Hand-over after the visit to the contract packer

They want a small six-axis robot arm that stands on a packing table, supplied with a two-station suction tool. It moves light goods all day and handles heavier fixtures at changeover. Demand, with their sister plants, is 400 a year.

What it must do:
- Reach 0.8 m from the base axis to the wrist centre.
- Carry 8 kg at the flange, tool included, also at full stretch.
- Top speeds, from base to flange: 300, 240, 300, 375, 300 and 600 deg/s.
- Swing at least 150 degrees each way at the base.
- Return to a point within 0.05 mm.
- Lift cartons about 200 mm long and up to 0.5 kg, and flat parts from 60 mm long and up to 0.1 kg, without a tool change.

What it must fit:
- The table has four M10 threads on 96 x 200 mm. The foot, with its cable plugs, gets a strip 300 mm wide and 400 mm deep.
- Everything that goes on the table weighs at most 60 kg.
- Tool flange to ISO 9409-1-40-4-M6, as they own other tools.
- Two air lines of 4 mm tube and one 24 V sensor connection near the hand.
- 220 V servo drives stand in their cabinet. The motors may total 2.2 kW rated.

Surroundings: cardboard dust, and a wipe with a damp cloth every shift. Motors and electrical wiring must be closed in.

Safety: the cell is guarded and the robot must suit ISO 10218-1. If the power fails, the arm must stay where it is, and it must know its position when the power returns. They want a light on the arm that shows it is live.

---

**What 8 kg at full stretch asks**

The links are 375 mm from shoulder to elbow, 365 mm to the wrist centre and 93 mm to the flange. The shoulder stands 75 mm ahead of the base axis, so the wrist centre reaches 75 + 375 + 368 = 818 mm.

The shoulder is the hardest joint. The payload asks 8 x 9.81 x 0.833 = 65 N m. Links of about 10, 4.5, 4 and 2.5 kg, centred 0.2, 0.42, 0.62 and 0.77 m out, add about 80. That makes 145 to 150 N m held continuously. The elbow sees 8 x 9.81 x 0.458 = 36 N m of payload and about 22 of its own weight, so 58 N m.

**A fork at both ends of the upper arm**

A one-sided arm is simpler to assemble. But when the base accelerates at its peak of 300 N m, most of that tilts the single bearing in the shoulder's gear. In a fork, a second bearing stands about 140 mm away and the pair takes it as 300 / 0.14 = 2.1 kN. The fork also gives two closed sides: a belt runs on one and cables on the other. The price is a casting 208 mm wide, 266 mm over its covers.

**Where the motors go**

A motor under the base gear would fill the axis through which the cables must rise. So the 750 W motor stands upright in a rear box, 125 mm behind the axis, with a belt to a hollow gear.

The shoulder's 750 W motor does sit on its axis. Its tail ends 125 mm from the middle plane, under the far cover, and it needs no belt.

The elbow cannot copy this. Its gear's input already lies 119.5 mm out, and a 114 mm motor behind it would end at 234 mm, 100 mm outside the cover. The 400 W motor therefore lies across the upper arm, 175 mm nearer the shoulder, with a belt.

The forearm's axis is offset 45 mm from the elbow's. That lets a 40 mm motor lie beside axis 4, clear of its hollow gear's bore, and drive it over two pulleys of 38.2 mm pitch diameter. In line, motor and cables would compete for one bore.

**Torque, axis by axis**

All six gears are strain-wave units with crossed roller bearings, chosen for low backlash.

- Axis 1: 118 N m rated, 300 peak. The stretched arm has an estimated 12 kg m2, so the peak gives 25 rad/s2 and full speed in about 0.2 s.
- Axis 2: the 118 N m unit falls short of the 145 to 150 needed. A high-torque unit of 178 N m at 100:1 fits. The motor gives 2.39 x 100 at about 70% efficiency, so 165 N m governs.
- Axis 3: 63 N m against 58. The size 17 unit of axis 4 bears only 22.
- Axes 4 and 5: 8 kg at 93 mm is 7.3 N m, plus the wrist's weight, against 17.5 and 16.
- Axis 6: 11 N m holds 8 kg up to 140 mm off the axis.

**Joints put together from outside**

Each fork is one casting, so the inner link enters from the fork's open end. The gear or its hub then goes in from one side, and a stub with the far bearing from the other. The far bearings of the upper arm run in steel liners, bonded with 0.05 mm a side on a mandrel that stands in the bored seat opposite. That aligns them without a second precise bore.

Twelve M5 screws hold the shoulder's output. At 5.5 kN each, friction carries 12 x 5.5 x 0.15 x 36 = 356 N m, less than the 430 N m peak. Two diamond pins take the rest. They have 0.04 mm of play, so after a hit at peak torque, or a stop from speed on the spring brake, that joint's zero must be checked. In fast moves that play could shift the flange by 0.04 / 36 x 833 = 0.9 mm, so the controller caps this drive at 300 N m, the peak of the base with the same screws, at some cost in acceleration. Whether friction holds that is to be tested.

**Cables through the hollow axes**

Cables tied outside would collect dust and fail the brief. One harness rises through a 30 mm acetal sleeve in gear 1, passes beside motor 2, and enters the forearm through a 15 mm sleeve in gear 4. It is clamped well apart so that it can twist: 170 degrees over 0.5 m at the base is 340 degrees a metre. Its far ends are slim plugs, ring terminals and bare tubes, which pass each bore one after the other.

**Castings and covers**

Milled from solid, the upper arm alone would start as a block of 526 x 166 x 208 mm, 49 kg of aluminium. Iron castings would weigh 2.7 times as much and overload the shoulder. At 400 a year, sand casting in A356 suits base, turret, arm, elbow, neck, forearm and wrist. It asks for draft, cores and 2 mm of stock on machined faces. Hubs, stubs and adapters are turned from 6061; most flat plates are laser-cut.

The side covers and elbow cap are moulded ABS with 2.5 mm walls. Their screws clamp brass sleeves, so the plastic does not creep under the heads. Foam seals the side covers, and V-rings close the turning gaps of axes 1 and 4.

**Stops, brakes and memory**

Axes 1 to 3 meet polyurethane pads or buffers half a degree beyond their range, and axis 4 a pin. Axes 5 and 6 have no stops. Every motor has a spring brake. At the shoulder it holds 3.2 x 100 = 320 N m, at the elbow 1.5 x 80 = 120. A lithium cell on a board in the base keeps the encoders' turn counts. A green lamp sits on the elbow.

**Table and tool**

The table's threads lie under the foot. A 10 mm steel plate goes down first with countersunk screws, and the foot bolts to it. The shoulder gear's peak of 430 N m, over 150 mm from plate edge to the farther pair, alone pulls 1.4 kN on each table screw.

The tool bracket carries two bars with cups pointing 18 degrees apart. Two 20 mm cups hold 22 N, and two 10 mm cups 5.2 N. Low beside the base the tool can strike it, so their program must keep it clear.

**Building and servicing**

Turret and gear 1 are joined on the bench and lowered into the base; motor 1 follows from below. Then come the shoulder drive, upper arm, elbow, and the forearm with its wrist. The harness is threaded on link by link, and the covers go on before the tool. Belt 1 is tensioned from outside, by four screws in slots on the box's roof.

**Check against the brief**

- 400 a year: the processes suit it; not costed.
- Light goods all day: not shown. Motor heat and the life of gears, belts and twisting harness are to be worked out for their cycle.
- Reach 0.8 m: met, 818 mm.
- 8 kg at full stretch: not shown, even at the flange face. The elbow's 63 N m is less than a tenth above the 58 asked, which rests on estimated weights, and the piece-by-piece sum below is heavier. The sums of shoulder and elbow must be redone with the links' real weights; if the elbow's passes 63, the links must get lighter or axis 3 a stronger drive; if the shoulder's passes 165, the links must get lighter, as the motors' 2.2 kW are used up. A load centred more than about 60 mm ahead of the flange face uses up the elbow's margin. The tilt that the single bearings of axes 1, 4 and 6 take in fast moves is to be tested.
- Speeds: to be tested. They need 4,000 to 5,000 rpm, while 750 W at 2.39 N m means 3,000 rpm rated. What torque the motors keep up there, and what input speed the gears allow, must be worked out first.
- Base swing: met by the arm, 170 degrees each way. With the suction tool on, the slack of its outside tube is to be tested.
- 0.05 mm repeatability: to be tested.
- Cartons and flat parts: static grip met, 22 N against 4.9 and 5.2 N against 1. The cups span 182 and 48 mm. Grip in motion is to be tested. Flat parts lying on the bare table: missed, they need a stand.
- Table threads and strip: met, 248 x 362 mm with plugs. Behind the plugs the cables need more room to bend than the 38 mm left, so the packer must be asked whether they may leave the strip.
- 60 kg: met. The estimate is 45.3 kg with plate and tool; a piece-by-piece sum comes nearer 51.
- Flange, air lines and sensor socket: met, with four M6 on a 40 mm circle in the face of a 50 mm spigot, and two 4 mm unions and a 24 V socket on the forearm, but the small cups take one of the two air lines while the tool is on.
- 2.2 kW at 220 V: met, 2 x 750 + 400 + 3 x 100 W.
- Closed motors and wiring: met in layout; dust and wiping are to be tested, above all at the elbow cap, whose rim has no gasket.
- Holding, position memory and lamp: met at rest. How far the arm sags or runs on before the brakes close is to be tested.
- ISO 10218-1: missed until the base has safety-rated limits and axes 1, 3, 4 and 5 hold without their belts; then it is to be assessed. The end stops are not safety stops. At full base speed the stretched arm carries 12 x 5.24² / 2 = 165 J, which would damage them, so the controller must slow the base ahead of them, by safety-rated limits on position and speed. These must leave room for a power failure, when the spring brake alone takes 165 / (3.2 x 80) = 0.64 rad, or 37 degrees, plus the run before it closes. Whether their drives allow such limits is to be worked out; if not, the stops must grow to take the blow.

To be changed:
- Belts lie between brake and gear on axes 1, 3, 4 and 5, so a broken elbow belt lets the forearm drop, and a broken base belt lets the arm swing unbraked into its stop. Each of these four axes needs a spring brake on the gear's input, with a sensor that drops it when the belt fails; room and added weight are to be worked out.
- The small cups stand 79 mm behind the large ones, so they cannot pick from the bare table. Longer stems alone don't cure it: 90 mm more, or 70 mm more with the large cups' stems cut to 8 mm, and a small cup strikes the base as the arm leans forward. A layout of the two bars that reaches the table and clears the base is to be worked out, and its stiffness tested.

Trade-offs I accept:
- The harness has no connectors at the joints and is changed whole. Belts 1 and 4 ring it.
- The tool's air tubes run outside and need wiping round.
- With the tool on, axes 4 to 6 lose part of their range. How much is still to be worked out, and set in the controller.

The model that follows has neither the brakes on the gears' inputs, nor the safety-rated limits of the base, nor the new layout of the tool. I won't release it until all three are settled.

design.py (build123d, millimetres) builds the pieces and their assembly, and ends with product, the parts list, where each made piece names the folder of its shop programs. Its other words: bodies: what moves as one, the first standing still; joins: how the copies of a body hold; joints: a tree, each at 0 in the pose drawn; stops: copies that meet at the end of a range; couples: gears, screws, belts and cables; cables: drawn only; order: each copy with the way it comes from, and how far; show: about six seconds of the product at work; stands: false if it is held, hung or bolted down; mounted: what a wall, door or bench holds; yearly: how many are made in a year; spec: the ratings, loads, sizes and flows of such a product; drives: what moves each axis; tools: tool points with their payload. Part 1 of 5:

FILE: design.py
"""Six-axis table robot, 0.8 m reach, with a two-station suction tool."""
import functools
import itertools
import math
from collections import namedtuple

from build123d import *


# ---------------------------------------------------------------- axes and pose
PLATE_T = 10  # mounting plate under the foot
SHOULDER_X, SHOULDER_Z = 75, 350
UPPER_L, ELBOW_OFFSET, FORE_L, FLANGE_X = 375, 45, 365, 93
POSE = (-26, 61.5, 128, -33, 44, 0)  # axis 2 from upright, axis 3 from straight
# The controller keeps the axes in their ranges. Just beyond them axes 1 to 3 meet buffers, and axis 4 a pin.
RANGES = ((-170, 170), (-92, 135), (-110, 140), (-160, 160), (-120, 120), (-360, 360))
OVERRUN, OVERRUN_4 = 0.5, 2

BASE = Pos(0, 0, PLATE_T)
TURRET = BASE * Rot(0, 0, POSE[0])
ARM = TURRET * Pos(SHOULDER_X, 0, SHOULDER_Z) * Rot(0, POSE[1] - 90, 0)
ELBOW = ARM * Pos(UPPER_L, 0, 0) * Rot(0, POSE[2], 0)
FOREARM = ELBOW * Pos(0, 0, ELBOW_OFFSET) * Rot(POSE[3], 0, 0)
WRIST = FOREARM * Pos(FORE_L, 0, 0) * Rot(0, POSE[4], 0)
HAND = WRIST * Rot(POSE[5], 0, 0)

# ---------------------------------------------------------------- common sizes
DRAFT = 1.1  # castings part on their middle plane, y = 0
LEAN = math.tan(math.radians(DRAFT))
STOCK = 2  # left on cast faces that are machined
WALL = 6
SKIN = 2.5  # wall of the mouldings
GASKET_SHEET, GASKET = 1.5, 1  # closed-cell foam as cut, and squeezed
PLAY, SLIP = 0.09, 0.04  # taken off the spigots of the links, and off those of gears, motors, couplings and the flange
PRESS, SLIDE = 0.02, 0.02  # added to the seats of the far bearings' inner rings and the diamond pins' shanks, and to the seats of the outer rings
SNUG, BOND = 0.01, 0.1  # at the two small bearings of gear 5; the gap that retaining compound fills round a liner
LEAD_IN, EDGE_BREAK = 0.5, 0.3
PITCH = {3: 0.5, 4: 0.7, 5: 0.8, 6: 1, 8: 1.25, 10: 1.5}
CLEAR = {3: 3.4, 4: 4.5, 5: 5.5, 6: 6.6, 10: 11}
HEAD = {3: 5.5, 4: 7, 5: 8.5, 6: 10, 10: 16}
KEY = {3: 2.5, 4: 3, 5: 4, 6: 5, 10: 8}
SUNK = {3: (6, 3.2), 4: (8, 4.4), 5: (10, 5.4)}  # counterbores
CONE = {3: 6.72, 4: 8.96, 10: 22.4}  # ISO 10642 countersinks
POINT = 0.3  # a drill's point, in diameters
MARK_D, MARK_DEPTH = 2.5, 4  # reamed holes on both sides of each joint; they take the pins of a gauge at the axis' zero
EARTH_M, BOSS_D = 4, 13
UP, DOWN = (Align.CENTER, Align.CENTER, Align.MIN), (Align.CENTER, Align.CENTER, Align.MAX)

Holes = namedtuple("Holes", "plane spots d depth kind head pitch", defaults=("drill", None, None))
Bore = namedtuple("Bore", "plane d depth fit", defaults=(False,))
Recess = namedtuple("Recess", "plane length width corner depth")
Turned = namedtuple("Turned", "outside inside grooves", defaults=((),))


def near(y, x=0, z=0):
    return Plane((x, y, z), (1, 0, 0), (0, -1, 0))


def far(y, x=0, z=0):
    return Plane((x, y, z), (1, 0, 0), (0, 1, 0))


def top(z, x=0, y=0):
    return Plane((x, y, z), (1, 0, 0), (0, 0, 1))


def under(z, x=0, y=0):
    return Plane((x, y, z), (1, 0, 0), (0, 0, -1))


def front(x, y=0, z=0):
    return Plane((x, y, z), (0, 1, 0), (1, 0, 0))


def rear(x, y=0, z=0):
    return Plane((x, y, z), (0, -1, 0), (-1, 0, 0))


def spun(plane, angle):
    return Plane(plane.location * Rot(0, 0, angle))


def polar(r, angle):
    return r * math.cos(math.radians(angle)), r * math.sin(math.radians(angle))


def rim_at(r, angle, y, x=0, z=0):
    """A plane that looks out from an axis along y."""
    u, v = polar(1, angle)
    return Plane((x + r * u, y, z + r * v), (-v, 0, u), (u, 0, v))


def circle_of(pcd, count, start=0.5):
    return [polar(pcd / 2, (k + start) * 360 / count) for k in range(count)]


def corners(x, y):
    return [(x, y), (-x, y), (-x, -y), (x, -y)]


def paired(spots):
    return [(x, y * way) for x, y in spots for way in ((1, -1) if y else (1,))]


def marks(plane, spots=((0, 0),), air=1):
    """Zero marks in a curved face that lies about the plane."""
    return Holes(plane.offset(air), list(spots), MARK_D, MARK_DEPTH + air, "gauge")


def small_tap(plane, depth=8.5):
    """For an earth terminal, or for the eye of a cable tie."""
    return Holes(plane, [(0, 0)], EARTH_M, depth, "tap")


# Lined steel P-clips, each as wide as its bundle. The plane is the face that it is screwed to: the bundle runs along its x, and lies toward its y
Clip = namedtuple("Clip", "plane d m", defaults=(5,))
CLIP_WALL, CLIP_TAB, CLIP_OFF, CLIP_W = 2.3, 1.6, 7, 12


def clip_eye(clip):
    """The middle of the bundle."""
    return clip.plane.from_local_coords((0, clip.d / 2 + CLIP_OFF, clip.d / 2 + CLIP_WALL + 0.1))


def clip_tap(clip):
    return Holes(clip.plane, [(0, 0)], clip.m, 8, "tap")


# ---------------------------------------------------------------- bought gears, motors, belts and bearings
# Gears 1 to 4 are full-length hollow-shaft strain wave units of sizes 32, 25 and 17; gears 5 and 6 are flat cup units of size 17
Gear = namedtuple("Gear", "od ft pcd n m body depth out_z in_z bore shaft out_d out_pcd out_n out_m in_d in_pcd in_m dowel in_n", defaults=(0, 6))
GEAR_32 = Gear(147, 11, 132, 12, 5, 115, 32.5, 25, -39.5, 36, 44, 97, 72, 12, 5, 54, 45, 4, 6)
GEAR_25 = Gear(115, 9, 102, 12, 4, 90, 27.5, 21, -33.5, 29, 35, 76, 57, 12, 4, 42, 35.5, 3, 5)
GEAR_17 = Gear(84, 7, 74, 12, 3, 64, 28.5, 20, -35.5, 19, 24, 54, 40, 12, 3, 32, 25.5, 3)
OUTPUT_PROUD, INPUT_THREAD, WAVE_RIM, WAVE_SHARE = 4, 4.5, 5, 0.4
FlatGear = namedtuple("FlatGear", "od length pcd n m cup cup_l out_z out_d out_bore out_pcd out_n out_m wave_d wave_t in_z bore in_pcd in_n in_m")
FLAT_17 = FlatGear(62, 24.5, 56, 10, 3, 42.6, 15, 26.5, 38, 14, 27, 8, 5, 41, 6, 3, 15, 21, 4, 3)
CASE_THREAD, DOWEL_L, DOWEL_PROUD = 7, 16, 7
# The spigot centres a gear's output, so its dowels are diamond pins: pressed into the link, they slide into the gear and bear only in the way it turns
DIAMOND_LAND, DIAMOND_FLANK = 1.5, 30

# Two flying leads leave a block on each motor's side, at lead_at behind its face, and run toward its tail
Motor = namedtuple("Motor", "frame length flange spigot spigot_h pcd m shaft shaft_l key key_h flats lead_at lead_h lead_w lead_d")
MOTOR_80 = Motor(80, 120, 8, 70, 3, 90, 6, 19, 35, 6, 2.5, 76, 69, 13, 27, 6)
MOTOR_60 = Motor(60, 114, 7, 50, 3, 70, 5, 14, 30, 5, 2, 58, 66, 13, 27, 4.5)
MOTOR_40 = Motor(40, 100, 5, 30, 2.5, 46, 4, 8, 25, 3, 1.2, 38, 15, 4.6, 14, 4)
STATOR_END, BRAKE_END = 0.58, 0.82  # shares of a motor's length
LEAD_BLOCK_L = 10
# Each lead ends in a latching in-line plug, slim enough for sleeve 4, which the widest ends pass first. One tie holds a motor's two plugs where a hand
# reaches them. Width, height, place beside the tie's screw, and the side of the motor's block that its lead comes from
Plug = namedtuple("Plug", "w h off side")
PLUGS, PLUG_L, PLUG_TIE_X = {"Motor": Plug(10, 8.5, 10.5, -1), "Encoder": Plug(8.5, 6.5, 19.75, 1)}, 25, 6

# HTD 5M and 3M: the grooves have a round bottom, open flanks and rounded tips
Belt = namedtuple("Belt", "pitch teeth centres width face cord groove groove_depth tip back hub hub_l hub_gap")
BELT_1 = Belt(5, 40, 125, 15, 17, 0.57, 2.96, 2.16, 0.45, 1.2, 38, 8, 8)
BELT_3 = BELT_1._replace(centres=175, width=9, face=11, hub=32, hub_gap=9.5)
BELT_4 = Belt(3, 40, ELBOW_OFFSET, 9, 10.6, 0.38, 1.76, 1.28, 0.3, 0.8, 24, 7, 5.2)
BELT_5 = BELT_4._replace(centres=135, width=6, face=7.5, hub_gap=11)
PULLEY_FLANGE, GROOVE_FLANK = 1, 12

Bearing = namedtuple("Bearing", "d od b")
BEARING_2, BEARING_3, BEARING_5 = Bearing(130, 146, 8), Bearing(85, 110, 13), Bearing(50, 65, 7)
BELT_BEARING, TIP_BEARING = Bearing(8, 16, 5), Bearing(7, 14, 5)  # of the shaft of gear 5
# Lugless snap rings: groove diameter and width, the ring's thickness and radial width
SnapRing = namedtuple("SnapRing", "groove width t b")
SW_130, SW_85, SW_50 = SnapRing(127.6, 2.65, 2.5, 3.9), SnapRing(83.2, 2.65, 2.5, 3.4), SnapRing(48.8, 1.6, 1.5, 2.3)
SW_8, SW_7, SB_16 = SnapRing(7.6, 0.9, 0.8, 1.3), SnapRing(6.7, 0.9, 0.8, 1.2), SnapRing(16.8, 1.1, 1, 1.7)

STOP_L, STOP_W, STOP_T = 20, 10, 6  # polyurethane pads, which lie between a cast lug and a cast block
BUFFER_D, BUFFER_H, BUFFER_M, BUFFER_STUD = 25, 15, 6, 10  # round buffers
V_RING_STRETCH, V_RING_BITE = 2.4, 0.4
VRing = namedtuple("VRing", "shaft section body fitted")
V_RING_1, V_RING_4 = VRing(GEAR_32.body, 6.5, 6, 8), VRing(83, 6, 6.8, 9)  # V-120L and V-80A


def output_dowels(g, plane, depth):
    """Two opposite dowels between the screws of a gear's output."""
    return Holes(plane, circle_of(g.out_pcd, 2, 0), g.dowel, depth, "ream")


# ---------------------------------------------------------------- base
COLUMN_R, COLUMN_H, COLUMN_IN = 87.5, 208, 80
FOOT_X, FOOT_Y, FOOT_H, FOOT_R = 97, 118, 27, 12
BOX_X, BOX_Y, BOX_H, BOX_EAVE, BOX_ROOF_Y = -186, 76, 194, 175, 62
EAVE_R, BOX_BLEND = 6, 30
FLOOR_T, DECK_1, SEAT_1, DECK_1_FACE = 12, 184, 200, 144
PAD_L, PAD_H, PAD_Z, PAD_Y, FLAT_Y = 90, 21, 176, 90, 84.5
DATUM_L, DATUM_H, DATUM = 110, 23, near(-FOOT_Y - 1, 0, FOOT_H / 2)
# The hatch is a keyhole: motor 1 goes in through its slot, and a driver reaches the screws of gear 1 through its eye
HATCH, HATCH_EYE = Recess(under(0, -85), 170, 120, 20, FLOOR_T), 145
HATCH_SEAT = Recess(under(0, -85), 190, 141, 30, 3.5)
HATCH_SEAT_EYE = Bore(under(0), 165, HATCH_SEAT.depth)
# The connector plate bears on the metal; its gasket lies in a groove of the plate, inside the screws
BACK_OPENING, BACK_GROOVE_W, BACK_GASKET_W = Recess(rear(BOX_X, 0, 98), 124, 159, 12, 10), 4, 3.4
BACK_GROOVE = Recess(under(0, 0, BACK_OPENING.plane.origin.Z), BACK_OPENING.length + 6, BACK_OPENING.width + 6, BACK_OPENING.corner + 3, GASKET)  # its middle line
# Motor 1 hangs in a thick aluminium bracket, which passes its heat to four machined bosses of the roof
MOTOR_1_X, BRACKET_SEAT, ROOF_BOSS_D, SLOT_TRAVEL = -BELT_1.centres, 176, 22, 4
BRACKET_H, BRACKET_T, BRACKET_IN, BRACKET_OUTLINE = 46, 8, 40, [(40, 36), (31, 54)]
# The stop of axis 1 is a pair of teeth: the turret's lug hangs down, and meets a block on the roof through a pad on each flank
LUG_IN, LUG_OUT, LUG_Y, LUG_Z, LUG_TOP, LUG_TIP, LUG_ANGLE = 89, 108, 15, 197, 230, 3.4, 30
LUG_SLOPE = math.tan(math.radians(LUG_ANGLE))
STOP_Z, STOP_TOP, STOP_END = 203, 205, -112  # the block
LUG_FLANKS = [Plane(((LUG_IN + LUG_OUT) / 2, way * (LUG_TIP + LUG_SLOPE * (STOP_Z - LUG_Z)), STOP_Z), (1, 0, 0), (0, way, -LUG_SLOPE)) for way in (1, -1)]
STOP_1_SEATS = [Plane(Rot(0, 0, way * (RANGES[0][1] + OVERRUN)) * flank.location * Pos(0, 0, STOP_T) * Rot(180, 0, 0)) for way, flank in zip((1, -1), LUG_FLANKS)]
# The flanks of both teeth are milled with a 60 degree cutter: its diameter, the height of its point, and where it starts and ends along the flank
Flank = namedtuple("Flank", "plane cutter point_z start end")
FLANK_STOCK, LUG_STOCK_Z = 1.5, 207.5
LUG_CUTS = [Flank(plane, 16, LUG_STOCK_Z + 2, 18, -14) for plane in LUG_FLANKS]
STOP_CUTS = [Flank(plane, 16, BOX_H + 0.5, 24, -10.5) for plane in STOP_1_SEATS]
BOTTOM_T, BACK_T = 3, 4

FOOT_BOLTS = Holes(top(FOOT_H - 1), corners(78, 100), CLEAR[10], FOOT_H)
FOOT_SEATS = [Recess(top(FOOT_H + 1, *spot), 24, 24, 5.5, 2) for spot in FOOT_BOLTS.spots]
# Of the plate's two dowels, one places the foot by a hole and the other turns it by a slot
FOOT_PINS, FOOT_SLOT_L = [(0, 100), (0, -100)], 8
FOOT_DOWEL = Holes(under(0), FOOT_PINS[:1], 6, 10, "ream")
HATCH_TAPS = Holes(under(HATCH_SEAT.depth), paired([(-175, 0), (-145, 65.5), (-80, 65.5), *[polar(77.5, a) for a in (104, 52, 0)]]), 3, 10, "tap")
BACK_TAPS = Holes(rear(BOX_X), [(y, z) for z, y in paired([(14, 70.5), (64, 70.5), (114, 70.5), (164, 70.5), (186, 35), (9.5, 25)])], 4, 9.5, "tap")
# The four screws on the roof stand on washers, in slots, so belt 1 is tensioned from outside
ROOF_SLOTS = Holes(top(BOX_H + 2, MOTOR_1_X), corners(24, 47), CLEAR[6], 21, "drill", (12.5, 9.5))
ROOF_WASHER = (6.4, 12, 1.6)  # ISO 7089
BRACKET_TAPS = Holes(top(BRACKET_H), ROOF_SLOTS.spots, 6, 10, "tap")
PAD_TAPS = Holes(near(-PAD_Y, 0, PAD_Z), [(-38, 0), (38, 0)], 6, 9, "tap")
PAD_MARK = Holes(near(-PAD_Y, 0, PAD_Z), [(0, 0)], 4, 5, "drill")
COLUMN_MARK = marks(front(COLUMN_R, 0, STOP_Z))
# Two shelves in the column, over the hatch: one for the clip that holds all that goes up through axis 1, one for motor 1's plugs and the earth
BASE_CLIP = Clip(under(66, 0, 62), 18)
BASE_PLUGS, BASE_EARTH = small_tap(spun(under(40, 0, -50), 180)), small_tap(spun(under(40, 0, -66), 180))
SHELF_T = 14
BASE_BORES = [Bore(top(COLUMN_H), GEAR_32.od + 2, COLUMN_H - SEAT_1), Bore(top(SEAT_1), GEAR_32.body, SEAT_1 - DECK_1, True)]


def bolts_and_keepers(g):
    """Two opposite screws hold a ring to the gear on the bench, and their heads clock both in the casting; the other ten go through all three."""
    spots = circle_of(g.pcd, g.n)
    return [spot for k, spot in enumerate(spots) if k % (g.n // 2)], spots[::g.n // 2]


GEAR_1_HOLES, KEEPER_1_HOLES = (Holes(top(SEAT_1), spots, d, SEAT_1 - DECK_1 + 1) for spots, d in zip(bolts_and_keepers(GEAR_32), (CLEAR[5], HEAD[5] + 0.5)))
NUT_RING_T = 5
NUT_RING_TAPS = Holes(top(NUT_RING_T), circle_of(GEAR_32.pcd, GEAR_32.n), 5, NUT_RING_T + 2, "tap")

PLATE_X, PLATE_Y = 102, 124
PLATE_TAPS = Holes(top(PLATE_T), FOOT_BOLTS.spots, 10, PLATE_T + 3, "tap")
PLATE_DOWELS = Holes(top(PLATE_T), FOOT_PINS, FOOT_DOWEL.d, PLATE_T + 2, "ream")
PLATE_HOLES = Holes(top(PLATE_T), corners(48, 100), CLEAR[10], PLATE_T + 1, "sink", (CONE[10] + 0.6, 0))  # for the table's screws
BOTTOM_HOLES = Holes(top(BOTTOM_T), HATCH_TAPS.spots, CLEAR[3], BOTTOM_T + 1, "sink", (CONE[3], 0))

# The power socket is MIL-DTL-5015, shell 28, 1-3/4-18 UNS; the signal socket is a smaller one, M28 x 1.5, so neither plug goes on the other's socket
# Places are across and up the connector plate, seen from behind
Socket = namedtuple("Socket", "at shell flange holes thread pitch nut body length")
SOCKETS = {"power": Socket((38, 46), 41.3, 50.8, 39.7, 44.45, 1.411, 50, 41, 70), "signal": Socket((-44, 74), 26, 38, 30, 28, 1.5, 36, 30, 65)}
SOCKET_T, SOCKET_FRONT, SOCKET_BACK = 3, 18, 13
UNION_M, UNION_PITCH = 8, 1
BOARD_L, BOARD_W, BOARD_T, BOARD_Z, SPACER_L = 108, 50, 1.6, 146, 5
BOARD_SPOTS = corners(BOARD_L / 2 - 4.5, BOARD_W / 2 - 4.5)
BOARD_SOCKETS = [((k - 2.5) * 15.2, -BOARD_W / 2 + 6.5) for k in range(6)]
CELL_AT, FEED_AT = (-14, 11), (30, 9)
CELL_PEGS = [(CELL_AT[0] - way * 23.2, CELL_AT[1] + way * 6) for way in (1, -1)]  # of the AA holder
BACK_HOLES = Holes(top(BACK_T), BACK_TAPS.spots, CLEAR[4], BACK_T + 1)
SOCKET_TAPS = Holes(top(BACK_T), [(s.at[0] + a, s.at[1] + b) for s in SOCKETS.values() for a, b in corners(s.holes / 2, s.holes / 2)], 3, BACK_T + 1, "tap")
BOARD_TAPS = Holes(top(BACK_T), [(u, BOARD_Z + v) for u, v in BOARD_SPOTS], 3, BACK_T + 1, "tap")
AIR_HOLES = Holes(top(BACK_T), [(52, 96), (52, 112)], UNION_M + 0.2, BACK_T + 1)
# The earth's star point: each wire has a terminal and a stud of its own
EARTHED = ("forearm", "elbow", "upper arm", "turret", "socket", "base")
EARTH_STUDS = Holes(top(BACK_T), [(2, 24 + 12 * k) for k in range(len(EARTHED))], EARTH_M, BACK_T + 1.5, "tap")

# ---------------------------------------------------------------- turret
TURRET_R, TURRET_Z, SHELF_Z, HUMP_R, HUMP_Z = 86.5, 210, 264, 68, 298
DRUM_R, DRUM_Y = 79, 68
OUTPUT_1, TURRET_PLATE_T, TURRET_PLATE_D, TURRET_PCD = SEAT_1 + GEAR_32.out_z, 10, 163, 155
TURRET_SEAT, TURRET_EYE, TURRET_LEDGE = OUTPUT_1 + TURRET_PLATE_T, 140, 14
TURRET_PLATE_RIM = 1  # below the gear's output; the lip of the V-ring runs on it
HUMP_RISE = 8
SEAT_2, ADAPTER_2_T, ADAPTER_2_D, ADAPTER_2_L, DECK_2 = -43, 6, 122, 48, -23
# The harness passes motor 2 at the top of the drum, in the middle of the arm's swing; a side of the motor's flange faces it
PASSAGE_R, PASSAGE_ANGLE = 46, 75
MOTOR_2_TURN = PASSAGE_ANGLE + 90

# The harness twists freely in plastic sleeves, and is clamped well before and behind them
# tube, bore, how far below the gear's flange it ends, pilot, the face that it stands on, flange, bolt circle, collar
Sleeve = namedtuple("Sleeve", "tube bore below pilot seat flange pcd collar")
SLEEVE_T, COLLAR_H = 3, 8
SLEEVE_1 = Sleeve(GEAR_32.bore - 2, 30, 62, 46, TURRET_SEAT - SEAT_1, 62, 54, 36)

# Each far bearing is pressed on its stub with retaining compound, lies between the flange and a snap ring, and slides into the fork. The stub has no spigot:
# the bearing centres it, and its screws, which lie inside the bearing, are tightened last. Two threads draw stub and bearing out together
# bore, bolt circle, screws, their thread, the link's face, from there to the bearing, flange, its thickness, bearing, snap ring
Stub = namedtuple("Stub", "bore pcd n m y gap flange t bearing ring")
STUB_2 = Stub(107, 119, 8, 4, DRUM_Y - STOCK, 7, 135, 8, BEARING_2, SW_130)
STUB_3 = Stub(66, 77, 6, 4, DRUM_Y - STOCK, 5.5, 91, 5, BEARING_3, SW_85)
STUB_5 = Stub(35, 43.5, 6, 3, 31, 4.5, 54, 3, BEARING_5, SW_50)
STUB_2_FACE = Plane((SHOULDER_X, STUB_2.y, SHOULDER_Z), rim_at(0, PASSAGE_ANGLE, 0).z_dir, (0, 1, 0))
STUB_RELIEF, RAMP = 0.4, 1  # the bearing slides over this much less, and up a ramp on to its seat
# Two ties hold lines to the wall of the shoulder stub: one the harness, in a rubber cuff, the other motor 2's leads and the turret's earth wire
# angle from the passage, half the distance of its holes, how near the axis it holds the lines
WallTie = namedtuple("WallTie", "angle half inner")
STUB_TIE, LEAD_TIE = WallTie(0, 11.5, 38.5), WallTie(135, 7, 47.2)
TIE_BAND, TIE_W, CUFF_T, CUFF_L, POST_L, POST_FLATS = 1.1, 3.6, 1, 10, 15, 7
CORD, CORD_DEPTH, CORD_GROOVE = 1.5, 1.15, 2  # O-rings


def stub_bores(stub, face, opening, wall):
    return [Bore(face.offset(STOCK), stub.bearing.d + 2, STOCK), Bore(face, opening, wall)]


def stub_taps(stub, face):
    return Holes(face, circle_of(stub.pcd, stub.n), stub.m, 2.5 * stub.m, "tap")


def stub_length(s):
    return s.gap + s.bearing.b + s.t


def on_stub(s, angle):
    """A plane on the flange, between two screws; its y points to the axis."""
    return spun(top(stub_length(s), *polar(s.pcd / 2, angle)), angle + 90)


TURRET_BORE = Bore(under(TURRET_Z), TURRET_PLATE_D, TURRET_SEAT - TURRET_Z, True)
TURRET_TAPS = Holes(under(TURRET_SEAT), circle_of(TURRET_PCD, 12), 4, 10.5, "tap")
DRUM_NEAR_BORES = [Bore(near(-DRUM_Y, SHOULDER_X, SHOULDER_Z), GEAR_32.od + 2, DRUM_Y + SEAT_2 + ADAPTER_2_T),
                   Bore(near(SEAT_2 + ADAPTER_2_T, SHOULDER_X, SHOULDER_Z), ADAPTER_2_D, DECK_2 - SEAT_2 - ADAPTER_2_T, True)]
GEAR_2_TAPS = Holes(DRUM_NEAR_BORES[1].plane, circle_of(GEAR_32.pcd, GEAR_32.n), 5, 10, "tap")
DRUM_FAR_BORES = stub_bores(STUB_2, STUB_2_FACE, STUB_2.bore, 8)
STUB_2_TAPS = stub_taps(STUB_2, STUB_2_FACE)
LOBE_MARK, LOBE_MARK_Y, LOBE_MARK_SPOTS = -60, 74, [(-3, 0), (3, 0)]  # angle and place of the marks of axes 2 and 3
LUG_MARK = Holes(front(LUG_OUT + 1, 0, STOP_Z), [(0, 0)], MARK_D, LUG_OUT - LUG_IN + 2, "ream")
DRUM_MARK = marks(rim_at(DRUM_R, LOBE_MARK + 90, DRUM_Y - 5, SHOULDER_X, SHOULDER_Z))
TURRET_EARTH, STUB_2_POST = small_tap(on_stub(STUB_2, 180)), small_tap(on_stub(STUB_2, 225))  # in the shoulder stub, under the cover

# ---------------------------------------------------------------- upper arm
ARM_Y, CHEEK_Y, POCKET_Y = 104, 70, 77
ARM_RIM = (83, 68, 66, 57)  # radii of the shoulder and elbow lobes, half depths of the flanks at the two axes
ARM_CROWN = (50, 42, 40, 34)
ARM_BLEND = 70
ARM_COVER_H, ARM_COVER_RIM, ARM_COVER_DIP = 28, 5, 2.5
ARM_DIP_X = (35, 55, 335, 350)
SHOULDER_GAP = [(92, -80), (92, -62), (85, -25), (85, 14), (93, 27), (146, 30), (188, 66), (188, 80)]  # its upper half
ELBOW_GAP_R, ELBOW_GAP_MORE = 115, 2  # its upper half opens for the bend backward, and some degrees more
ARM_SCREWS = paired([(-77.5, 0), (0, 77.5), (72, 59), (136, 57.5), (222, 55), (299, 53.5), (UPPER_L, 62.5), (UPPER_L + 62.5, 0)])
LUG_D, ARM_LUG_D = 11, 10  # round the covers' screws; the casting's lugs and motor bosses, slim enough to feed
HUB_Y, HUB_D, HUB_FLANGE, HUB_T, HUB_PCD, HUB_WEB = -86, 100, 134, 8, 119, 10
SEAT_3 = -86
MOTOR_3_X, MOTOR_3_Y = UPPER_L - BELT_3.centres, -95.5
ARM_WINDOWS = [Recess(near(-CHEEK_Y, MOTOR_3_X), 72, 66, 8, 1), Recess(near(-CHEEK_Y, MOTOR_3_X, -36), 30, 20, 4, 1),
               Recess(far(CHEEK_Y, MOTOR_3_X, -19), 72, 56, 14, 1)]  # for motor 3 and its leads
ARM_BOSS_Y = 84
ARM_CLIPS = [Clip(far(ARM_BOSS_Y, x, 40), d) for x, d in ((215, 15), (275, 14))]
ARM_RIBS = (105, 295)
TIES, TIE_Y, TIE_PAD, TIE_PAD_H, TIE_PAD_Y = (133, 305), -92, (262, 314), 2.5, 101
FLANK = (ARM_RIM[2] - ARM_RIM[3]) / UPPER_L

# thickness, length, width, slots
MotorPlate = namedtuple("MotorPlate", "t length width slots m motor")
MOTOR_PLATE_3 = MotorPlate(5, 68, 95, corners(22, 41), 4, MOTOR_60)
MOTOR_PLATE_4 = MotorPlate(4, 44, 74, corners(9, 31), 4, MOTOR_40)

ARM_NEAR_BORES = [Bore(near(HUB_Y - 3), HUB_FLANGE + 2, 3), Bore(near(HUB_Y), HUB_D, -HUB_Y - CHEEK_Y, True),
                  Bore(near(-ARM_Y, UPPER_L), GEAR_25.od + 2, ARM_Y + SEAT_3 + GEAR_25.ft),
                  Bore(near(SEAT_3 + GEAR_25.ft, UPPER_L), GEAR_25.body, -SEAT_3 - GEAR_25.ft - CHEEK_Y, True)]
# The far bearings slide in turned steel liners. These are bonded into the cheek on a mandrel that stands in the bored seat opposite
# axis, bearing, outside, length
Liner = namedtuple("Liner", "x bearing od length")
LINER_2, LINER_3 = Liner(0, BEARING_2, 149, 14), Liner(UPPER_L, BEARING_3, 114, 14.5)
ARM_RING_Y = 86
ARM_FAR_BORES = [b for liner in (LINER_2, LINER_3) for b in (Bore(far(ARM_Y, liner.x), liner.od + BOND, ARM_Y - ARM_RING_Y + liner.length),
                                                             Bore(far(ARM_RING_Y - liner.length, liner.x), liner.bearing.od + 1, ARM_RING_Y - liner.length - CHEEK_Y))]
HUB_TAPS = Holes(near(HUB_Y), circle_of(HUB_PCD, 12), 5, 10, "tap")
GEAR_3_TAPS = Holes(ARM_NEAR_BORES[3].plane, circle_of(GEAR_25.pcd, GEAR_25.n), 4, 8.5, "tap")
MOTOR_3_TAPS = Holes(near(MOTOR_3_Y, MOTOR_3_X), MOTOR_PLATE_3.slots, 4, 9, "tap")
ARM_CLIP_TAPS = Holes(far(ARM_BOSS_Y), [(c.plane.origin.X, -c.plane.origin.Z) for c in ARM_CLIPS], 5, 8, "tap")
ARM_PLUGS, ARM_EARTH = small_tap(spun(far(ARM_BOSS_Y, 262, -12), 90)), small_tap(spun(far(ARM_BOSS_Y, 281, -30), -90))
# Under the covers, through both cheeks: for the screws that hold the casting on its fixtures
TOOLING_SPOTS = [(122, -42), (122, 8), (146, -17), (246, -42), (244, -14)]
TOOLING_HOLES = [Holes(side, [(x, way * z) for x, z in TOOLING_SPOTS], CLEAR[6], POCKET_Y - CHEEK_Y + 1) for side, way in ((near(-POCKET_Y), 1), (far(POCKET_Y), -1))]
ARM_MARKS = [marks(rim_at(ARM_RIM[0], LOBE_MARK, LOBE_MARK_Y), LOBE_MARK_SPOTS, 2), marks(rim_at(ARM_RIM[1], LOBE_MARK, -LOBE_MARK_Y, UPPER_L), LOBE_MARK_SPOTS)]
ARM_COVER_TAPS = [Holes(side, ARM_SCREWS, 3, 9, "tap") for side in (near(-ARM_Y), far(ARM_Y))]

# ---------------------------------------------------------------- elbow
EAR_R, EAR_IN, ELBOW_REAR, ELBOW_FRONT, BARREL_R = 64, 59, -11, 94, 53
# x, half width, bottom, top, top corner, bottom corner
ELBOW_ROWS = [(ELBOW_REAR, 58, -50, 101, 22, 22), (4, 58, -50, 101, 24, 23), (30, 58, -47, 101, 32, 30), (60, 57, -32, 100, 42, 42), (86, 54, -9.5, 99.5, 51, 51)]
ELBOW_ROOM_ROWS = [(-30, 52, -55, 95, 19, 22), (0, 52, -55, 95, 20, 22), (28, 52, -46, 95, 26, 26), (54, 51, -30, 94, 35, 34), (74, 49, -13, 94, 43, 43)]
CAP_ROWS = [(ELBOW_REAR, 58, -62, 101, 22, 14), (-45, 56.5, -59, 94, 18, 12), (-66, 54.5, -50, 54, 13, 11), (-76, 52, -36, 14, 10, 10)]
CAP_ROOM_ROWS = [(ELBOW_REAR + 1, 55.5, -59.6, 98.6, 19.5, 11.5), (-43.4, 54, -56.6, 91.6, 15.5, 9.5), (-63.8, 52.2, -48.2, 52.8, 10.5, 8.5),
                 (-72.3, 50.3, -36.6, 18.4, 8, 8)]
# Inside, the end wall, the knee of the top and the scallops are blended
CAP_END_ROWS = [CAP_ROOM_ROWS[-1], (-73.2, 49.7, -35.3, 14.8, 7.6, 7.6), (-73.5, 48.8, -34.4, 13.2, 7, 7)]
SCALLOP_R, SCALLOP_BACK_R, SCALLOP_BLEND, KNEE_BLEND = 4.5, 5, 1, 2
CAP_SEAT, CAP_HUB_R = 4, 36
CAP_SEAL_T, CAP_SEAL_GAP, CAP_SEAL_W = 3, 2, 5  # foam between cap and hubs, as sold and squeezed
CAP_TAPS = Holes(rear(ELBOW_REAR), [(y, z) for z, y in paired([(90, 47), (-52, 49)])], 3, 8, "tap")
SEAT_4, DECK_4, MOTOR_4_X = 88, ELBOW_ROOM_ROWS[-1][0], 30
OUTPUT_3, EAR_SEAT, EAR_SEAT_D, EAR_EYE = SEAT_3 + GEAR_25.out_z, -56, 68, 44
FACE_Z, FACE_X, FACE_BOSS_D = 104, 37, 13
FACE_BOSSES = corners(21, 37)
ELBOW_PLATE_L, ELBOW_PLATE_W, ELBOW_PLATE_T = 36, 48, 1.5
ELBOW_PAD_L, ELBOW_PAD_W = 56, 52
LAMP_X, LAMP_M, LAMP_BOSS_D = -0.5, 12, 19
MARK_LUG_X, MARK_LUG_W = 76, 14  # the lugs of axis 4's marks; that on the barrel also meets a buffer
# Folded, a rib under the barrel meets a pad on each cheek of the upper arm: its angle, reach and thickness
STOP_RIB, STOP_RIB_R, STOP_RIB_T, STOP_BLOCK_T = -26, 87, 13, 18
# A boss on each side wall: for the clip between axes 3 and 4, and for motor 4's plugs
ELBOW_CLIP, ELBOW_PLUGS = Clip(spun(rear(9.4, 44.5, ELBOW_OFFSET), -90), 14), small_tap(spun(rear(6, -44.5, ELBOW_OFFSET), 90))
ELBOW_NEAR_BORES = [Bore(near(-DRUM_Y), GEAR_25.out_d, DRUM_Y + OUTPUT_3, True), Bore(near(OUTPUT_3), EAR_EYE, EAR_SEAT - OUTPUT_3)]
EAR_HOLES = Holes(near(OUTPUT_3), circle_of(GEAR_25.out_pcd, GEAR_25.out_n), CLEAR[4], EAR_SEAT - OUTPUT_3 + 1)
EAR_DOWELS = output_dowels(GEAR_25, EAR_HOLES.plane, EAR_HOLES.depth)
ELBOW_FAR_BORES = stub_bores(STUB_3, far(STUB_3.y), STUB_3.bore, 15)
STUB_3_TAPS = stub_taps(STUB_3, far(STUB_3.y))
ELBOW_FRONT_BORES = [Bore(front(ELBOW_FRONT, 0, ELBOW_OFFSET), GEAR_17.od + 2, ELBOW_FRONT - SEAT_4),
                     Bore(front(SEAT_4, 0, ELBOW_OFFSET), GEAR_17.body, SEAT_4 - DECK_4, True)]
GEAR_4_HOLES, KEEPER_4_HOLES = (Holes(ELBOW_FRONT_BORES[1].plane, spots, d, SEAT_4 - DECK_4 + 1) for spots, d in zip(bolts_and_keepers(GEAR_17), (CLEAR[3], HEAD[3] + 0.5)))
DECK_4_FACE = Bore(rear(DECK_4, 0, ELBOW_OFFSET), GEAR_17.pcd + 8, STOCK)  # under the heads of the gear's screws
LEDGE_X = MOTOR_4_X + MOTOR_PLATE_4.t
MOTOR_4_TAPS = Holes(rear(LEDGE_X), [(v, u) for u, v in MOTOR_PLATE_4.slots], 4, 8, "tap")
FACE_TAPS = Holes(top(FACE_Z, FACE_X), FACE_BOSSES, 5, 6, "tap")
ELBOW_PLATE_SPOTS = corners(ELBOW_PLATE_L / 2 + 5, 14)
ELBOW_PLATE_TAPS = Holes(top(FACE_Z, FACE_X), ELBOW_PLATE_SPOTS, 3, 10, "tap")
LAMP_TAP = Holes(top(FACE_Z, LAMP_X), [(0, 0)], LAMP_M, 11, "tap", None, 1)
ELBOW_WINDOW = Recess(top(FACE_Z, FACE_X), 26, 30, 6, 12)
EAR_MARK = marks(rim_at(EAR_R, LOBE_MARK, 4.5 - DRUM_Y))
BARREL_MARK = marks(top(FACE_Z, ELBOW_FRONT - 6), air=0)
ELBOW_EARTH = small_tap(spun(rear(LEDGE_X - STOCK, 45), 90))


def buffer_seat(link, x, z, tilt):
    """On the upper arm, for a buffer that meets a link at (x, z), where the link's face is tilted so far from level."""
    return Plane(link * Pos(x, 0, z) * Rot(0, tilt, 0) * Pos(0, 0, BUFFER_H) * Rot(180, 0, 0))


# The round buffers meet the turret's hump, its front wall, and the elbow's barrel; the castings have 5 degrees more
HUMP_HIT, WALL_HIT, BUFFER_ROOMS, BUFFER_BOSS_D = 52, 252, (30, 44, 30), 28
BUFFER_SEATS = [buffer_seat(Rot(0, 90 - RANGES[1][0] + OVERRUN, 0), -HUMP_HIT - SHOULDER_X, HUMP_Z + HUMP_RISE * (1 - HUMP_HIT / HUMP_R) - SHOULDER_Z,
                            -math.degrees(math.atan(HUMP_RISE / HUMP_R))),
                buffer_seat(Rot(0, 90 - RANGES[1][1] - OVERRUN, 0), TURRET_R - SHOULDER_X, WALL_HIT - SHOULDER_Z, 90),
                buffer_seat(Pos(UPPER_L, 0, 0) * Rot(0, RANGES[2][0] - OVERRUN, 0), MARK_LUG_X + BUFFER_D / 2, FACE_Z, 0)]
BUFFER_TAPS = [Holes(seat, [(0, 0)], BUFFER_M, BUFFER_STUD + 1.5, "tap") for seat in BUFFER_SEATS]
STOP_3_SEATS = [Plane(Pos(UPPER_L, way * (CHEEK_Y - STOP_W / 2), 0) * Rot(0, RANGES[2][1] + OVERRUN - STOP_RIB, 0) * Pos(STOP_RIB_R - STOP_L / 2, 0, -STOP_T))
                for way in (1, -1)]

# ---------------------------------------------------------------- neck and forearm
RING_L, NECK_RIM = 9, 8
NECK_X, OUTPUT_4, NECK_WEB = 105, SEAT_4 + GEAR_17.out_z, 116
NECK_R, NECK_FLANGE_X, FORE_X, NECK_SPIGOT, NECK_SPIGOT_L, NECK_BORE = 44, 138, 149, 70, 3, 56
FORE_Y, FORK_Y, FORK_X, FORE_POCKET_Y = 56, 34.5, 289, 40
FORK_PAD_D, FORK_FACE_D = 100, 106  # where the wrist turns, both cheeks are cast with a pad and faced from inside
FORE_RIM = (FORE_X, 47, 49, 41)  # start, half depth there and at the belly, radius at the wrist
FORE_COVER_RIM = (FORE_X + 3, 47, 49, 41)
FORE_CROWN = (183, 26, 27, 22)
FORE_BELLY_X, FORE_COVER_H, FORE_COVER_EDGE = 265, 19, 4
FORE_BULGE = ((0, 5), (29, 3.5), (FORE_Y + STOCK, -0.2))  # across the forearm: how far its flanks stand out of the rim
FORE_SCREWS = paired([(158, 42), (273, 43.5), (358, 37.5)])
FORE_LUG_D = 10
SLEEVE_4 = Sleeve(GEAR_17.bore - 1.2, 15, 48, 20, NECK_WEB - SEAT_4, 34, 28, 20)
NECK_REAR_BORES = [Bore(rear(NECK_X), GEAR_17.out_d, OUTPUT_4 - NECK_X, True), Bore(rear(OUTPUT_4), SLEEVE_4.pcd + 5, 2),
                   Bore(rear(OUTPUT_4 + 2), SLEEVE_4.pilot, NECK_WEB - OUTPUT_4 - 2)]
SLEEVE_4_TAPS = Holes(NECK_REAR_BORES[2].plane, circle_of(SLEEVE_4.pcd, 3), 3, NECK_REAR_BORES[2].depth + 1, "tap")
SEAL_GROOVE_D, SEAL_GROOVE_DEPTH = V_RING_4.shaft + 2 * V_RING_4.section + 2, V_RING_4.fitted - (NECK_X - SEAT_4 - GEAR_17.ft - RING_L)
# The stop of axis 4: a pin in the seal ring runs in a curved groove of the neck
PIN_D, PIN_L, PIN_PROUD, PIN_R, PIN_GROOVE, PIN_GROOVE_DEPTH, PIN_SWEEP = 5, 14, 6, 36.5, 6, 5.5, RANGES[3][1] + OVERRUN_4
NECK_MARK = marks(top(FACE_Z - ELBOW_OFFSET, NECK_X + NECK_RIM / 2))
NECK_FRONT_BORES = [Bore(front(FORE_X + NECK_SPIGOT_L), NECK_BORE, FORE_X + NECK_SPIGOT_L - NECK_WEB)]
NECK_HOLES = Holes(rear(OUTPUT_4), circle_of(GEAR_17.out_pcd, GEAR_17.out_n), CLEAR[3], NECK_WEB - OUTPUT_4 + 1)
NECK_FLANGE_HOLES = Holes(front(FORE_X), corners(49, 34), CLEAR[5], FORE_X - NECK_FLANGE_X + 1)
NECK_DOWEL = Holes(front(FORE_X), [(46, 0)], 4, 6, "ream")
FORE_REAR_BORES = [Bore(rear(FORE_X), NECK_SPIGOT, 11, True)]
FORE_NECK_TAPS = Holes(rear(FORE_X), NECK_FLANGE_HOLES.spots, 5, 11, "tap")
FORE_DOWEL = Holes(rear(FORE_X), [(-u, v) for u, v in NECK_DOWEL.spots], 4, 6, "ream")
SEAT_5, MOTOR_5_X, MOTOR_5_Y, FORE_RING_Y, FORE_BOSS_Y = -FORE_Y, FORE_L - BELT_5.centres, -43.5, 44, 48.5
FORE_NEAR_BORES = [Bore(near(SEAT_5, FORE_L), FLAT_17.od, FORE_Y - FORK_Y, True)]
FORE_FAR_BORES = [Bore(far(FORE_Y, FORE_L), BEARING_5.od + 2, FORE_Y - FORE_RING_Y), Bore(far(FORE_RING_Y, FORE_L), BEARING_5.od + SLIDE, FORE_RING_Y - FORK_Y, True)]
GEAR_5_TAPS = Holes(FORE_NEAR_BORES[0].plane, paired([polar(37.5, 135), polar(37.5, 165)]), 4, 9.5, "tap")  # for the gear's plate
FORE_CLIP, WRIST_CLIP = Clip(spun(far(FORE_BOSS_Y, 286, -6), 90), 12), Clip(far(FORE_BOSS_Y, 335, 33), 7, 4)
COIL_CLIP = WRIST_CLIP._replace(plane=spun(on_stub(STUB_5, 180), 22))  # on the wrist stub
COIL_CLIP_TAP = clip_tap(COIL_CLIP)
FORE_PLUGS = {5: small_tap(far(FORE_BOSS_Y, 236, 39)), 6: small_tap(far(FORE_BOSS_Y, 309, 37))}
FORE_EARTH = small_tap(spun(far(FORE_BOSS_Y, 308, -32), -90))
FORE_HARNESS_TAPS = [clip_tap(FORE_CLIP), clip_tap(WRIST_CLIP), *FORE_PLUGS.values(), FORE_EARTH]
WRIST_MARK_ANGLE = 45
FORE_MARK = marks(rim_at(FORE_RIM[3] + 3, WRIST_MARK_ANGLE, FORK_Y + 4.5, FORE_L))
MOTOR_5_TAPS = Holes(near(MOTOR_5_Y, MOTOR_5_X), MOTOR_PLATE_4.slots, 4, 9, "tap")
FORE_COVER_TAPS = [Holes(side, FORE_SCREWS, 3, 8, "tap") for side in (near(-FORE_Y), far(FORE_Y))]
PORT_X, PORT_Z, PORT_L, PORT_W, PORT_H = 186, 50, 48, 56, 19
PORT_SEAT = Recess(top(PORT_Z + 4, PORT_X), PORT_L + 1, PORT_W + 1, 6, 4)
PORT_WINDOW = Recess(top(PORT_Z, PORT_X), 30, 38, 6, 10)
PORT_POCKET = Recess(under(0), 32, 40, 5, PORT_H - 3)
PORT_SPOTS = corners(14, 24)
PORT_TAPS = Holes(top(PORT_Z, PORT_X), PORT_SPOTS, 3, 10.5, "tap")
PORT_HOLES = Holes(top(PORT_H), PORT_SPOTS, CLEAR[3], PORT_H + 1, "drill", SUNK[3])
PORT_THREADS = Holes(front(PORT_L / 2, 0, 9), [(-13, 0), (0, 0), (13, 0)], UNION_M, 10, "tap", None, UNION_PITCH)

# ---------------------------------------------------------------- wrist and flange
WRIST_R, WRIST_Y, NOSE_R, NOSE_X, NOSE_SPIGOT, NOSE_SPIGOT_L, NOSE_EDGE = 37, 33, 33.5, 40.5, 63, 2.5, 0.3
TAIL_X, TAIL_HALF, CRADLE_HALF = -67.5, 28, 22
OUTPUT_5, WRIST_SEAT, WRIST_OPENING, SEAT_6 = SEAT_5 + FLAT_17.out_z, -25, 37, 51.5
WRIST_NEAR_BORES = [Bore(near(-WRIST_Y), FLAT_17.od + 1.5, STOCK), Bore(near(STOCK - WRIST_Y), FLAT_17.out_d, WRIST_Y - STOCK + OUTPUT_5, True),
                    Bore(near(OUTPUT_5), FLAT_17.out_bore + 2, WRIST_SEAT - OUTPUT_5)]
WRIST_FAR_BORES = stub_bores(STUB_5, far(STUB_5.y), WRIST_OPENING, 11) + [Bore(far(-CRADLE_HALF), WRIST_OPENING, -WRIST_SEAT - CRADLE_HALF)]
WRIST_HOLES = Holes(near(OUTPUT_5), circle_of(FLAT_17.out_pcd, FLAT_17.out_n), CLEAR[5], WRIST_SEAT - OUTPUT_5 + 1)
STUB_5_TAPS = stub_taps(STUB_5, far(STUB_5.y))
# Six screws of gear 6 go on into the wrist; the four at the corners of the motor end in its adapter
CASE_SPOTS = circle_of(FLAT_17.pcd, FLAT_17.n, 0)
NOSE_SPOTS, ADAPTER_SPOTS = ([spot for spot in CASE_SPOTS if (max(map(abs, spot)) > CRADLE_HALF + 3) == clear] for clear in (True, False))
GEAR_6_TAPS = Holes(front(NOSE_X), NOSE_SPOTS, 3, 10.5, "tap")
WRIST_MARKS = [marks(rim_at(WRIST_R, WRIST_MARK_ANGLE, WRIST_Y - 5)), marks(under(1.5 - WRIST_R, 22))]
OUTPUT_6 = SEAT_6 + FLAT_17.out_z
FLANGE_T, FLANGE_RING = FLANGE_X - OUTPUT_6, 56

ISO_SPIGOT, ISO_RECESS, ISO_DEPTH, ISO_PCD, ISO_M, ISO_PIN = 50, 25, 6, 40, 6, 6  # ISO 9409-1-40-4-M6

# ---------------------------------------------------------------- suction tool
# The large cups reach the table. The small ones stand 79 behind them, and pick from a stand or from the top of a can.
TOOL_Y, TOOL_X = 22, FLANGE_X - ISO_DEPTH
TOOL_OUTLINE = [(TOOL_X, -30), (98, -52), (120, -48), (128, -22), (128, 22), (117, 53), (93, 77), (83, 67), (TOOL_X, 42)]
TOOL_WINDOW = [(98, 21), (121, 21), (113, 41), (98, 52)]
LOW_BAR = Plane((105, 0, 65), (0, -1, 0), (1, 0, 1))  # its z is the way the cups point
HIGH_BAR = Plane((TOOL_X, 0, -30), (1, 0, -2), (-2, 0, -1))
Bar = namedtuple("Bar", "start end width t screws stems")
LOW_BAR_SIZE = Bar(-54, 150, 25, 8, corners(12, 6), [(-42, 0), (120, 0)])
HIGH_BAR_SIZE = Bar(4, 102, 25, 8, [(12, -6), (12, 6)], [(52, 0), (90, 0)])
LONG_STEM, SHORT_STEM = (24, 38), (8, 16)  # ahead of the bar, and behind that face
LARGE_CUP, SMALL_CUP = (20, 11), (10, 16)  # across and high
TOOL_PAD, TOOL_PAD_T, TOOL_PAD_AT = 30, 3, (111, -11.5)


# ================================================================ features
def hole_shape(h):
    """One hole as its tools leave it. Threads are plain, at the major diameter."""
    pitch = h.pitch or PITCH.get(h.d)
    pilot, deep = (h.d - pitch, h.depth + 2 * pitch) if h.kind == "tap" else (h.d - 0.2, h.depth + 1) if h.kind == "ream" else (h.d, h.depth)
    mouth = [(h.d / 2, 0)]
    if h.kind == "sink":
        mouth = [(h.head[0] / 2, 0), (h.d / 2, (h.d - h.head[0]) / 2)]
    elif h.head:
        mouth = [(h.head[0] / 2, 0), (h.head[0] / 2, -h.head[1]), (h.d / 2, -h.head[1])]
    foot = [(pilot / 2, -h.depth), (pilot / 2, -deep)] if deep > h.depth else []
    with BuildPart() as hole:
        with BuildSketch(Plane.XZ):
            Polygon((0, 0), *mouth, (h.d / 2, -h.depth), *foot, (0, -deep - POINT * pilot), align=None)
        revolve(axis=Axis.Z)
    return hole.part


def spots_of(h, lift=0):
    return [h.plane.location * Pos(u, v, lift) for u, v in h.spots]


def drill(*groups):
    for h in groups:
        shape = hole_shape(h)
        with Locations(*spots_of(h)):
            add(shape, mode=Mode.SUBTRACT)


def slot(h):
    """Counterbored slots, along the plane's x."""
    for d, depth in ((h.d, h.depth), h.head):
        with BuildSketch(h.plane) as slots:
            with Locations(*h.spots):
                SlotCenterToCenter(SLOT_TRAVEL, d)
        extrude(slots.sketch, amount=-depth, mode=Mode.SUBTRACT)


def bore(*bores):
    """Round seats; those that fit have a lead-in."""
    for b in bores:
        with Locations(b.plane.offset(STOCK + 1)):
            Cylinder(b.d / 2, b.depth + STOCK + 1, align=DOWN, mode=Mode.SUBTRACT)
        if b.fit:
            with Locations(b.plane):
                Cone(b.d / 2 - LEAD_IN, b.d / 2 + LEAD_IN, 2 * LEAD_IN, align=DOWN, mode=Mode.SUBTRACT)


def core_for(*bores, through=True):
    """The core's share of a row of seats: smaller by the stock, and through the wall at the last."""
    for b in bores:
        deep = b.depth + (1 if through and b is bores[-1] else -STOCK)
        with Locations(b.plane.offset(30)):
            Cylinder(b.d / 2 - STOCK, deep + 30, align=DOWN)


def recess_shape(r, smaller=0, above=STOCK + 1, below=0):
    with BuildPart() as room:
        with BuildSketch(r.plane.offset(above)):
            RectangleRounded(r.length - 2 * smaller, r.width - 2 * smaller, r.corner)
        extrude(amount=-(r.depth + above + below))
    return room.part


def face_off(plane, size=1500):
    with Locations(plane):
        Box(size, size, size, align=UP, mode=Mode.SUBTRACT)


def posts(plane, spots, d, length, mode=Mode.ADD):
    """Round bosses that reach from the plane into the piece."""
    with Locations(*[plane.location * Pos(u, v) for u, v in spots]):
        Cylinder(d / 2, length, align=DOWN, mode=mode)


def bosses(*groups, length):
    """Leaves metal in a core's room, round each of the holes."""
    for h in groups:
        posts(h.plane, h.spots, BOSS_D, length, Mode.SUBTRACT)


def flank_path(f):
    """From outside inward: where the cutter's point starts and ends."""
    down = f.plane.y_dir * ((f.point_z - f.plane.origin.Z) / f.plane.y_dir.Z)
    return [f.plane.origin + down + f.plane.x_dir * along for along in (f.start, f.end)]


def mill_flanks(*flanks):
    for f in flanks:
        (start, end), cone = flank_path(f), f.cutter / 2 / LUG_SLOPE
        with BuildSketch(Plane((start + end) / 2, f.plane.x_dir, (0, 0, f.plane.z_dir.Z)).offset(cone)) as sweep:
            SlotCenterToCenter((start - end).length, f.cutter)
        extrude(sweep.sketch, amount=0.2 - cone, taper=LUG_ANGLE, mode=Mode.SUBTRACT)
        extrude(sweep.sketch, amount=f.cutter, mode=Mode.SUBTRACT)


def ring_groove(plane, inside):
    """For an O-ring in a face; the ring's bore lies on its inner wall."""
    with BuildSketch(plane) as ring:
        Circle(inside / 2 + CORD_GROOVE)
        Circle(inside / 2, mode=Mode.SUBTRACT)
    extrude(ring.sketch, amount=-CORD_DEPTH, mode=Mode.SUBTRACT)


def drafted(sketch, half, plane=Plane.XZ):
    """The outline drawn out to both sides of the parting, with draft."""
    with BuildPart() as block:
        extrude(plane * sketch, amount=half, both=True, taper=DRAFT)
    return block.part


def outline(points, corner=0):
    with BuildSketch() as shape:
        Polygon(*points, align=None)
        if corner:
            fillet(shape.vertices(), corner)
    return Sketch([f if f.normal_at().Z > 0 else -f for f in shape.faces()])


def tooth(points, half, flanks):
    """A drafted block that is cut to a wedge."""
    with BuildPart() as block:
        add(drafted(outline(points), half))
        for plane in flanks:
            face_off(plane)
    return block.part


def drum(r, half, x=0, z=0):
    """A drum about y, of radius r at its ends."""
    with BuildPart() as body:
        with Locations(near(0, x, z), far(0, x, z)):
            Cone(r + half * LEAN, r, half, align=UP)
    return body.part


def lofted(sections, ruled=True):
    with BuildPart() as body:
        loft(sections, ruled=ruled)
    return body.part


def revolved(points, axis=Axis.Z):
    """points: (r, z) about z, or (x, r) about x."""
    with BuildPart() as body:
        with BuildSketch(Plane.XZ):
            Polygon(*points, align=None)
        revolve(axis=axis)
    return body.part


def turned_profile(t):
    """Outside and inside contours (r, z), rising in z, from steps (diameter, from, to); edges get a lead-in."""
    contours = []
    for steps, way in ((t.outside, 1), (t.inside, -1)):
        points = []
        for k, (d, z0, z1) in enumerate(steps):
            for z, other, inward in ((z0, steps[k - 1] if k else None, 1), (z1, steps[k + 1] if k + 1 < len(steps) else None, -1)):
                rise = way * (d - other[0]) / 2 if other else abs(t.outside[0 if inward > 0 else -1][0] - t.inside[0 if inward > 0 else -1][0]) / 2
                edge = (0.3 if min(rise, z1 - z0) < 2 else LEAD_IN) if rise > 0.9 and d and z1 - z0 > 0.9 else 0
                ramp = RAMP if -STUB_RELIEF < rise < 0 else 0
                points += [(d / 2 - way * edge, z), (d / 2, z + inward * edge)][::inward] if edge else [(d / 2, z + inward * ramp)]
        contours.append(points)
    return contours


def turn(t):
    """Revolves a turned piece and cuts its grooves (bottom diameter, from, to)."""
    outside, inside = turned_profile(t)
    add(revolved(outside + inside[::-1]))
    for d, z0, z1 in t.grooves:
        add(revolved([(d / 2, z0), (d / 2 + 3, z0), (d / 2 + 3, z1), (d / 2, z1)]), mode=Mode.SUBTRACT)


# ================================================================ base
def box_section(inset=0, bottom=0):
    side, roof, eave, high = BOX_Y - inset, BOX_ROOF_Y - inset * 0.55, BOX_EAVE - inset * 0.35, BOX_H - inset
    return [(side, bottom), (side, eave), (roof, high), (0, high + roof * LEAN), (-roof, high), (-side, eave), (-side, bottom)]


@functools.cache
def base_outside():
    grow, flare = FOOT_Y * LEAN, 6
    with BuildPart() as body:
        add(drafted(outline([(-FOOT_X - grow, -10), (FOOT_X + grow, -10), (FOOT_X + grow, FOOT_H + grow), (-FOOT_X - grow, FOOT_H + grow)]), FOOT_Y))
        fillet([e for e in body.edges() if abs(e.center().Y) > FOOT_Y - 1 and abs(e.center().X) > FOOT_X - 1], FOOT_R)
        with BuildSketch(Plane.XZ):
            with BuildLine():
                Polyline((COLUMN_R, FOOT_H + flare + 2), (COLUMN_R, COLUMN_H - 4), (COLUMN_R - 3, COLUMN_H + 6), (0, COLUMN_H + 6), (0, FOOT_H - 4),
                         (COLUMN_R + flare, FOOT_H - 4), (COLUMN_R + flare, FOOT_H))
                RadiusArc((COLUMN_R + flare, FOOT_H), (COLUMN_R, FOOT_H + flare + 2), flare + 3)
            make_face()
        revolve(axis=Axis.Z)
        with Locations(near(-FLAT_Y, 0, COLUMN_H)):  # flat above the pad
            Box(PAD_L, 2 * (COLUMN_H - PAD_Z), COLUMN_R, align=UP, mode=Mode.SUBTRACT)
        extrude(front(BOX_X - 6) * outline(box_section(bottom=-12), EAVE_R), amount=-BOX_X + 6)
        with BuildSketch(top(FOOT_H - 4)) as blend:  # the box's sides run into the column
            Circle(COLUMN_R)
            Rectangle(COLUMN_R + 10, 2 * BOX_Y, align=(Align.MAX, Align.CENTER))
            fillet([v for v in blend.vertices() if -COLUMN_R < v.X < 0], BOX_BLEND)
        extrude(amount=PAD_Z - PAD_H / 2 - FOOT_H + 6)
        with BuildSketch(near(-PAD_Y - STOCK, 0, PAD_Z)):  # pad for a cable bracket
            RectangleRounded(PAD_L, PAD_H, 3)
        extrude(amount=-25, taper=-3)
        with BuildSketch(DATUM.offset(STOCK)):  # the edge by which the robot is lined up on its table
            RectangleRounded(DATUM_L, DATUM_H, 2)
        extrude(amount=-STOCK - 2, taper=-3)
        add(tooth([(STOP_END, BOX_H - 4), (3 - COLUMN_R, BOX_H - 4), (3 - COLUMN_R, STOP_TOP), (STOP_END, STOP_TOP)], LUG_Y,
                  [seat.offset(FLANK_STOCK) for seat in STOP_1_SEATS]))
        # stock on the machined faces, thickest at the parting
        add(drafted(outline([(BOX_X - 3.2, -3.5), (FOOT_X + 20, -3.5), (FOOT_X + 20, COLUMN_H + 3.2), (BOX_X - 3.2, COLUMN_H + 3.2)]), FOOT_Y + 5), mode=Mode.INTERSECT)
    return body.part


@functools.cache
def base_room():
    with BuildPart() as room:
        with Locations((0, 0, FLOOR_T)):
            Cylinder(COLUMN_IN, DECK_1 - FLOOR_T, align=UP)
        fillet(room.edges().filter_by(GeomType.CIRCLE).sort_by(Axis.Z)[-1], 5)
        extrude(front(BOX_X + BACK_OPENING.depth) * outline(box_section(7, FLOOR_T), 3), amount=-BOX_X - BACK_OPENING.depth - COLUMN_IN / 3)
        posts(under(DECK_1), [(0, 0)], 2 * COLUMN_R - 6, 10, Mode.SUBTRACT)
        posts(under(BRACKET_SEAT - STOCK, MOTOR_1_X), ROOF_SLOTS.spots, ROOF_BOSS_D, 20, Mode.SUBTRACT)
        for h in (clip_tap(BASE_CLIP), BASE_PLUGS):
            with BuildSketch(h.plane):
                with Locations((0, -COLUMN_IN / 4)):
                    SlotCenterToCenter(COLUMN_IN / 2, BOSS_D, rotation=90)
            extrude(amount=-SHELF_T, mode=Mode.SUBTRACT)
        posts(front(BOX_X + 16), BACK_TAPS.spots[:-2], 10, 8, Mode.SUBTRACT)
        add(recess_shape(HATCH, above=30, below=1))
        posts(top(FLOOR_T + 1), [(0, 0)], HATCH_EYE, FLOOR_T + 31)
        add(recess_shape(BACK_OPENING, above=30, below=7))
        core_for(*BASE_BORES)
    return room.part
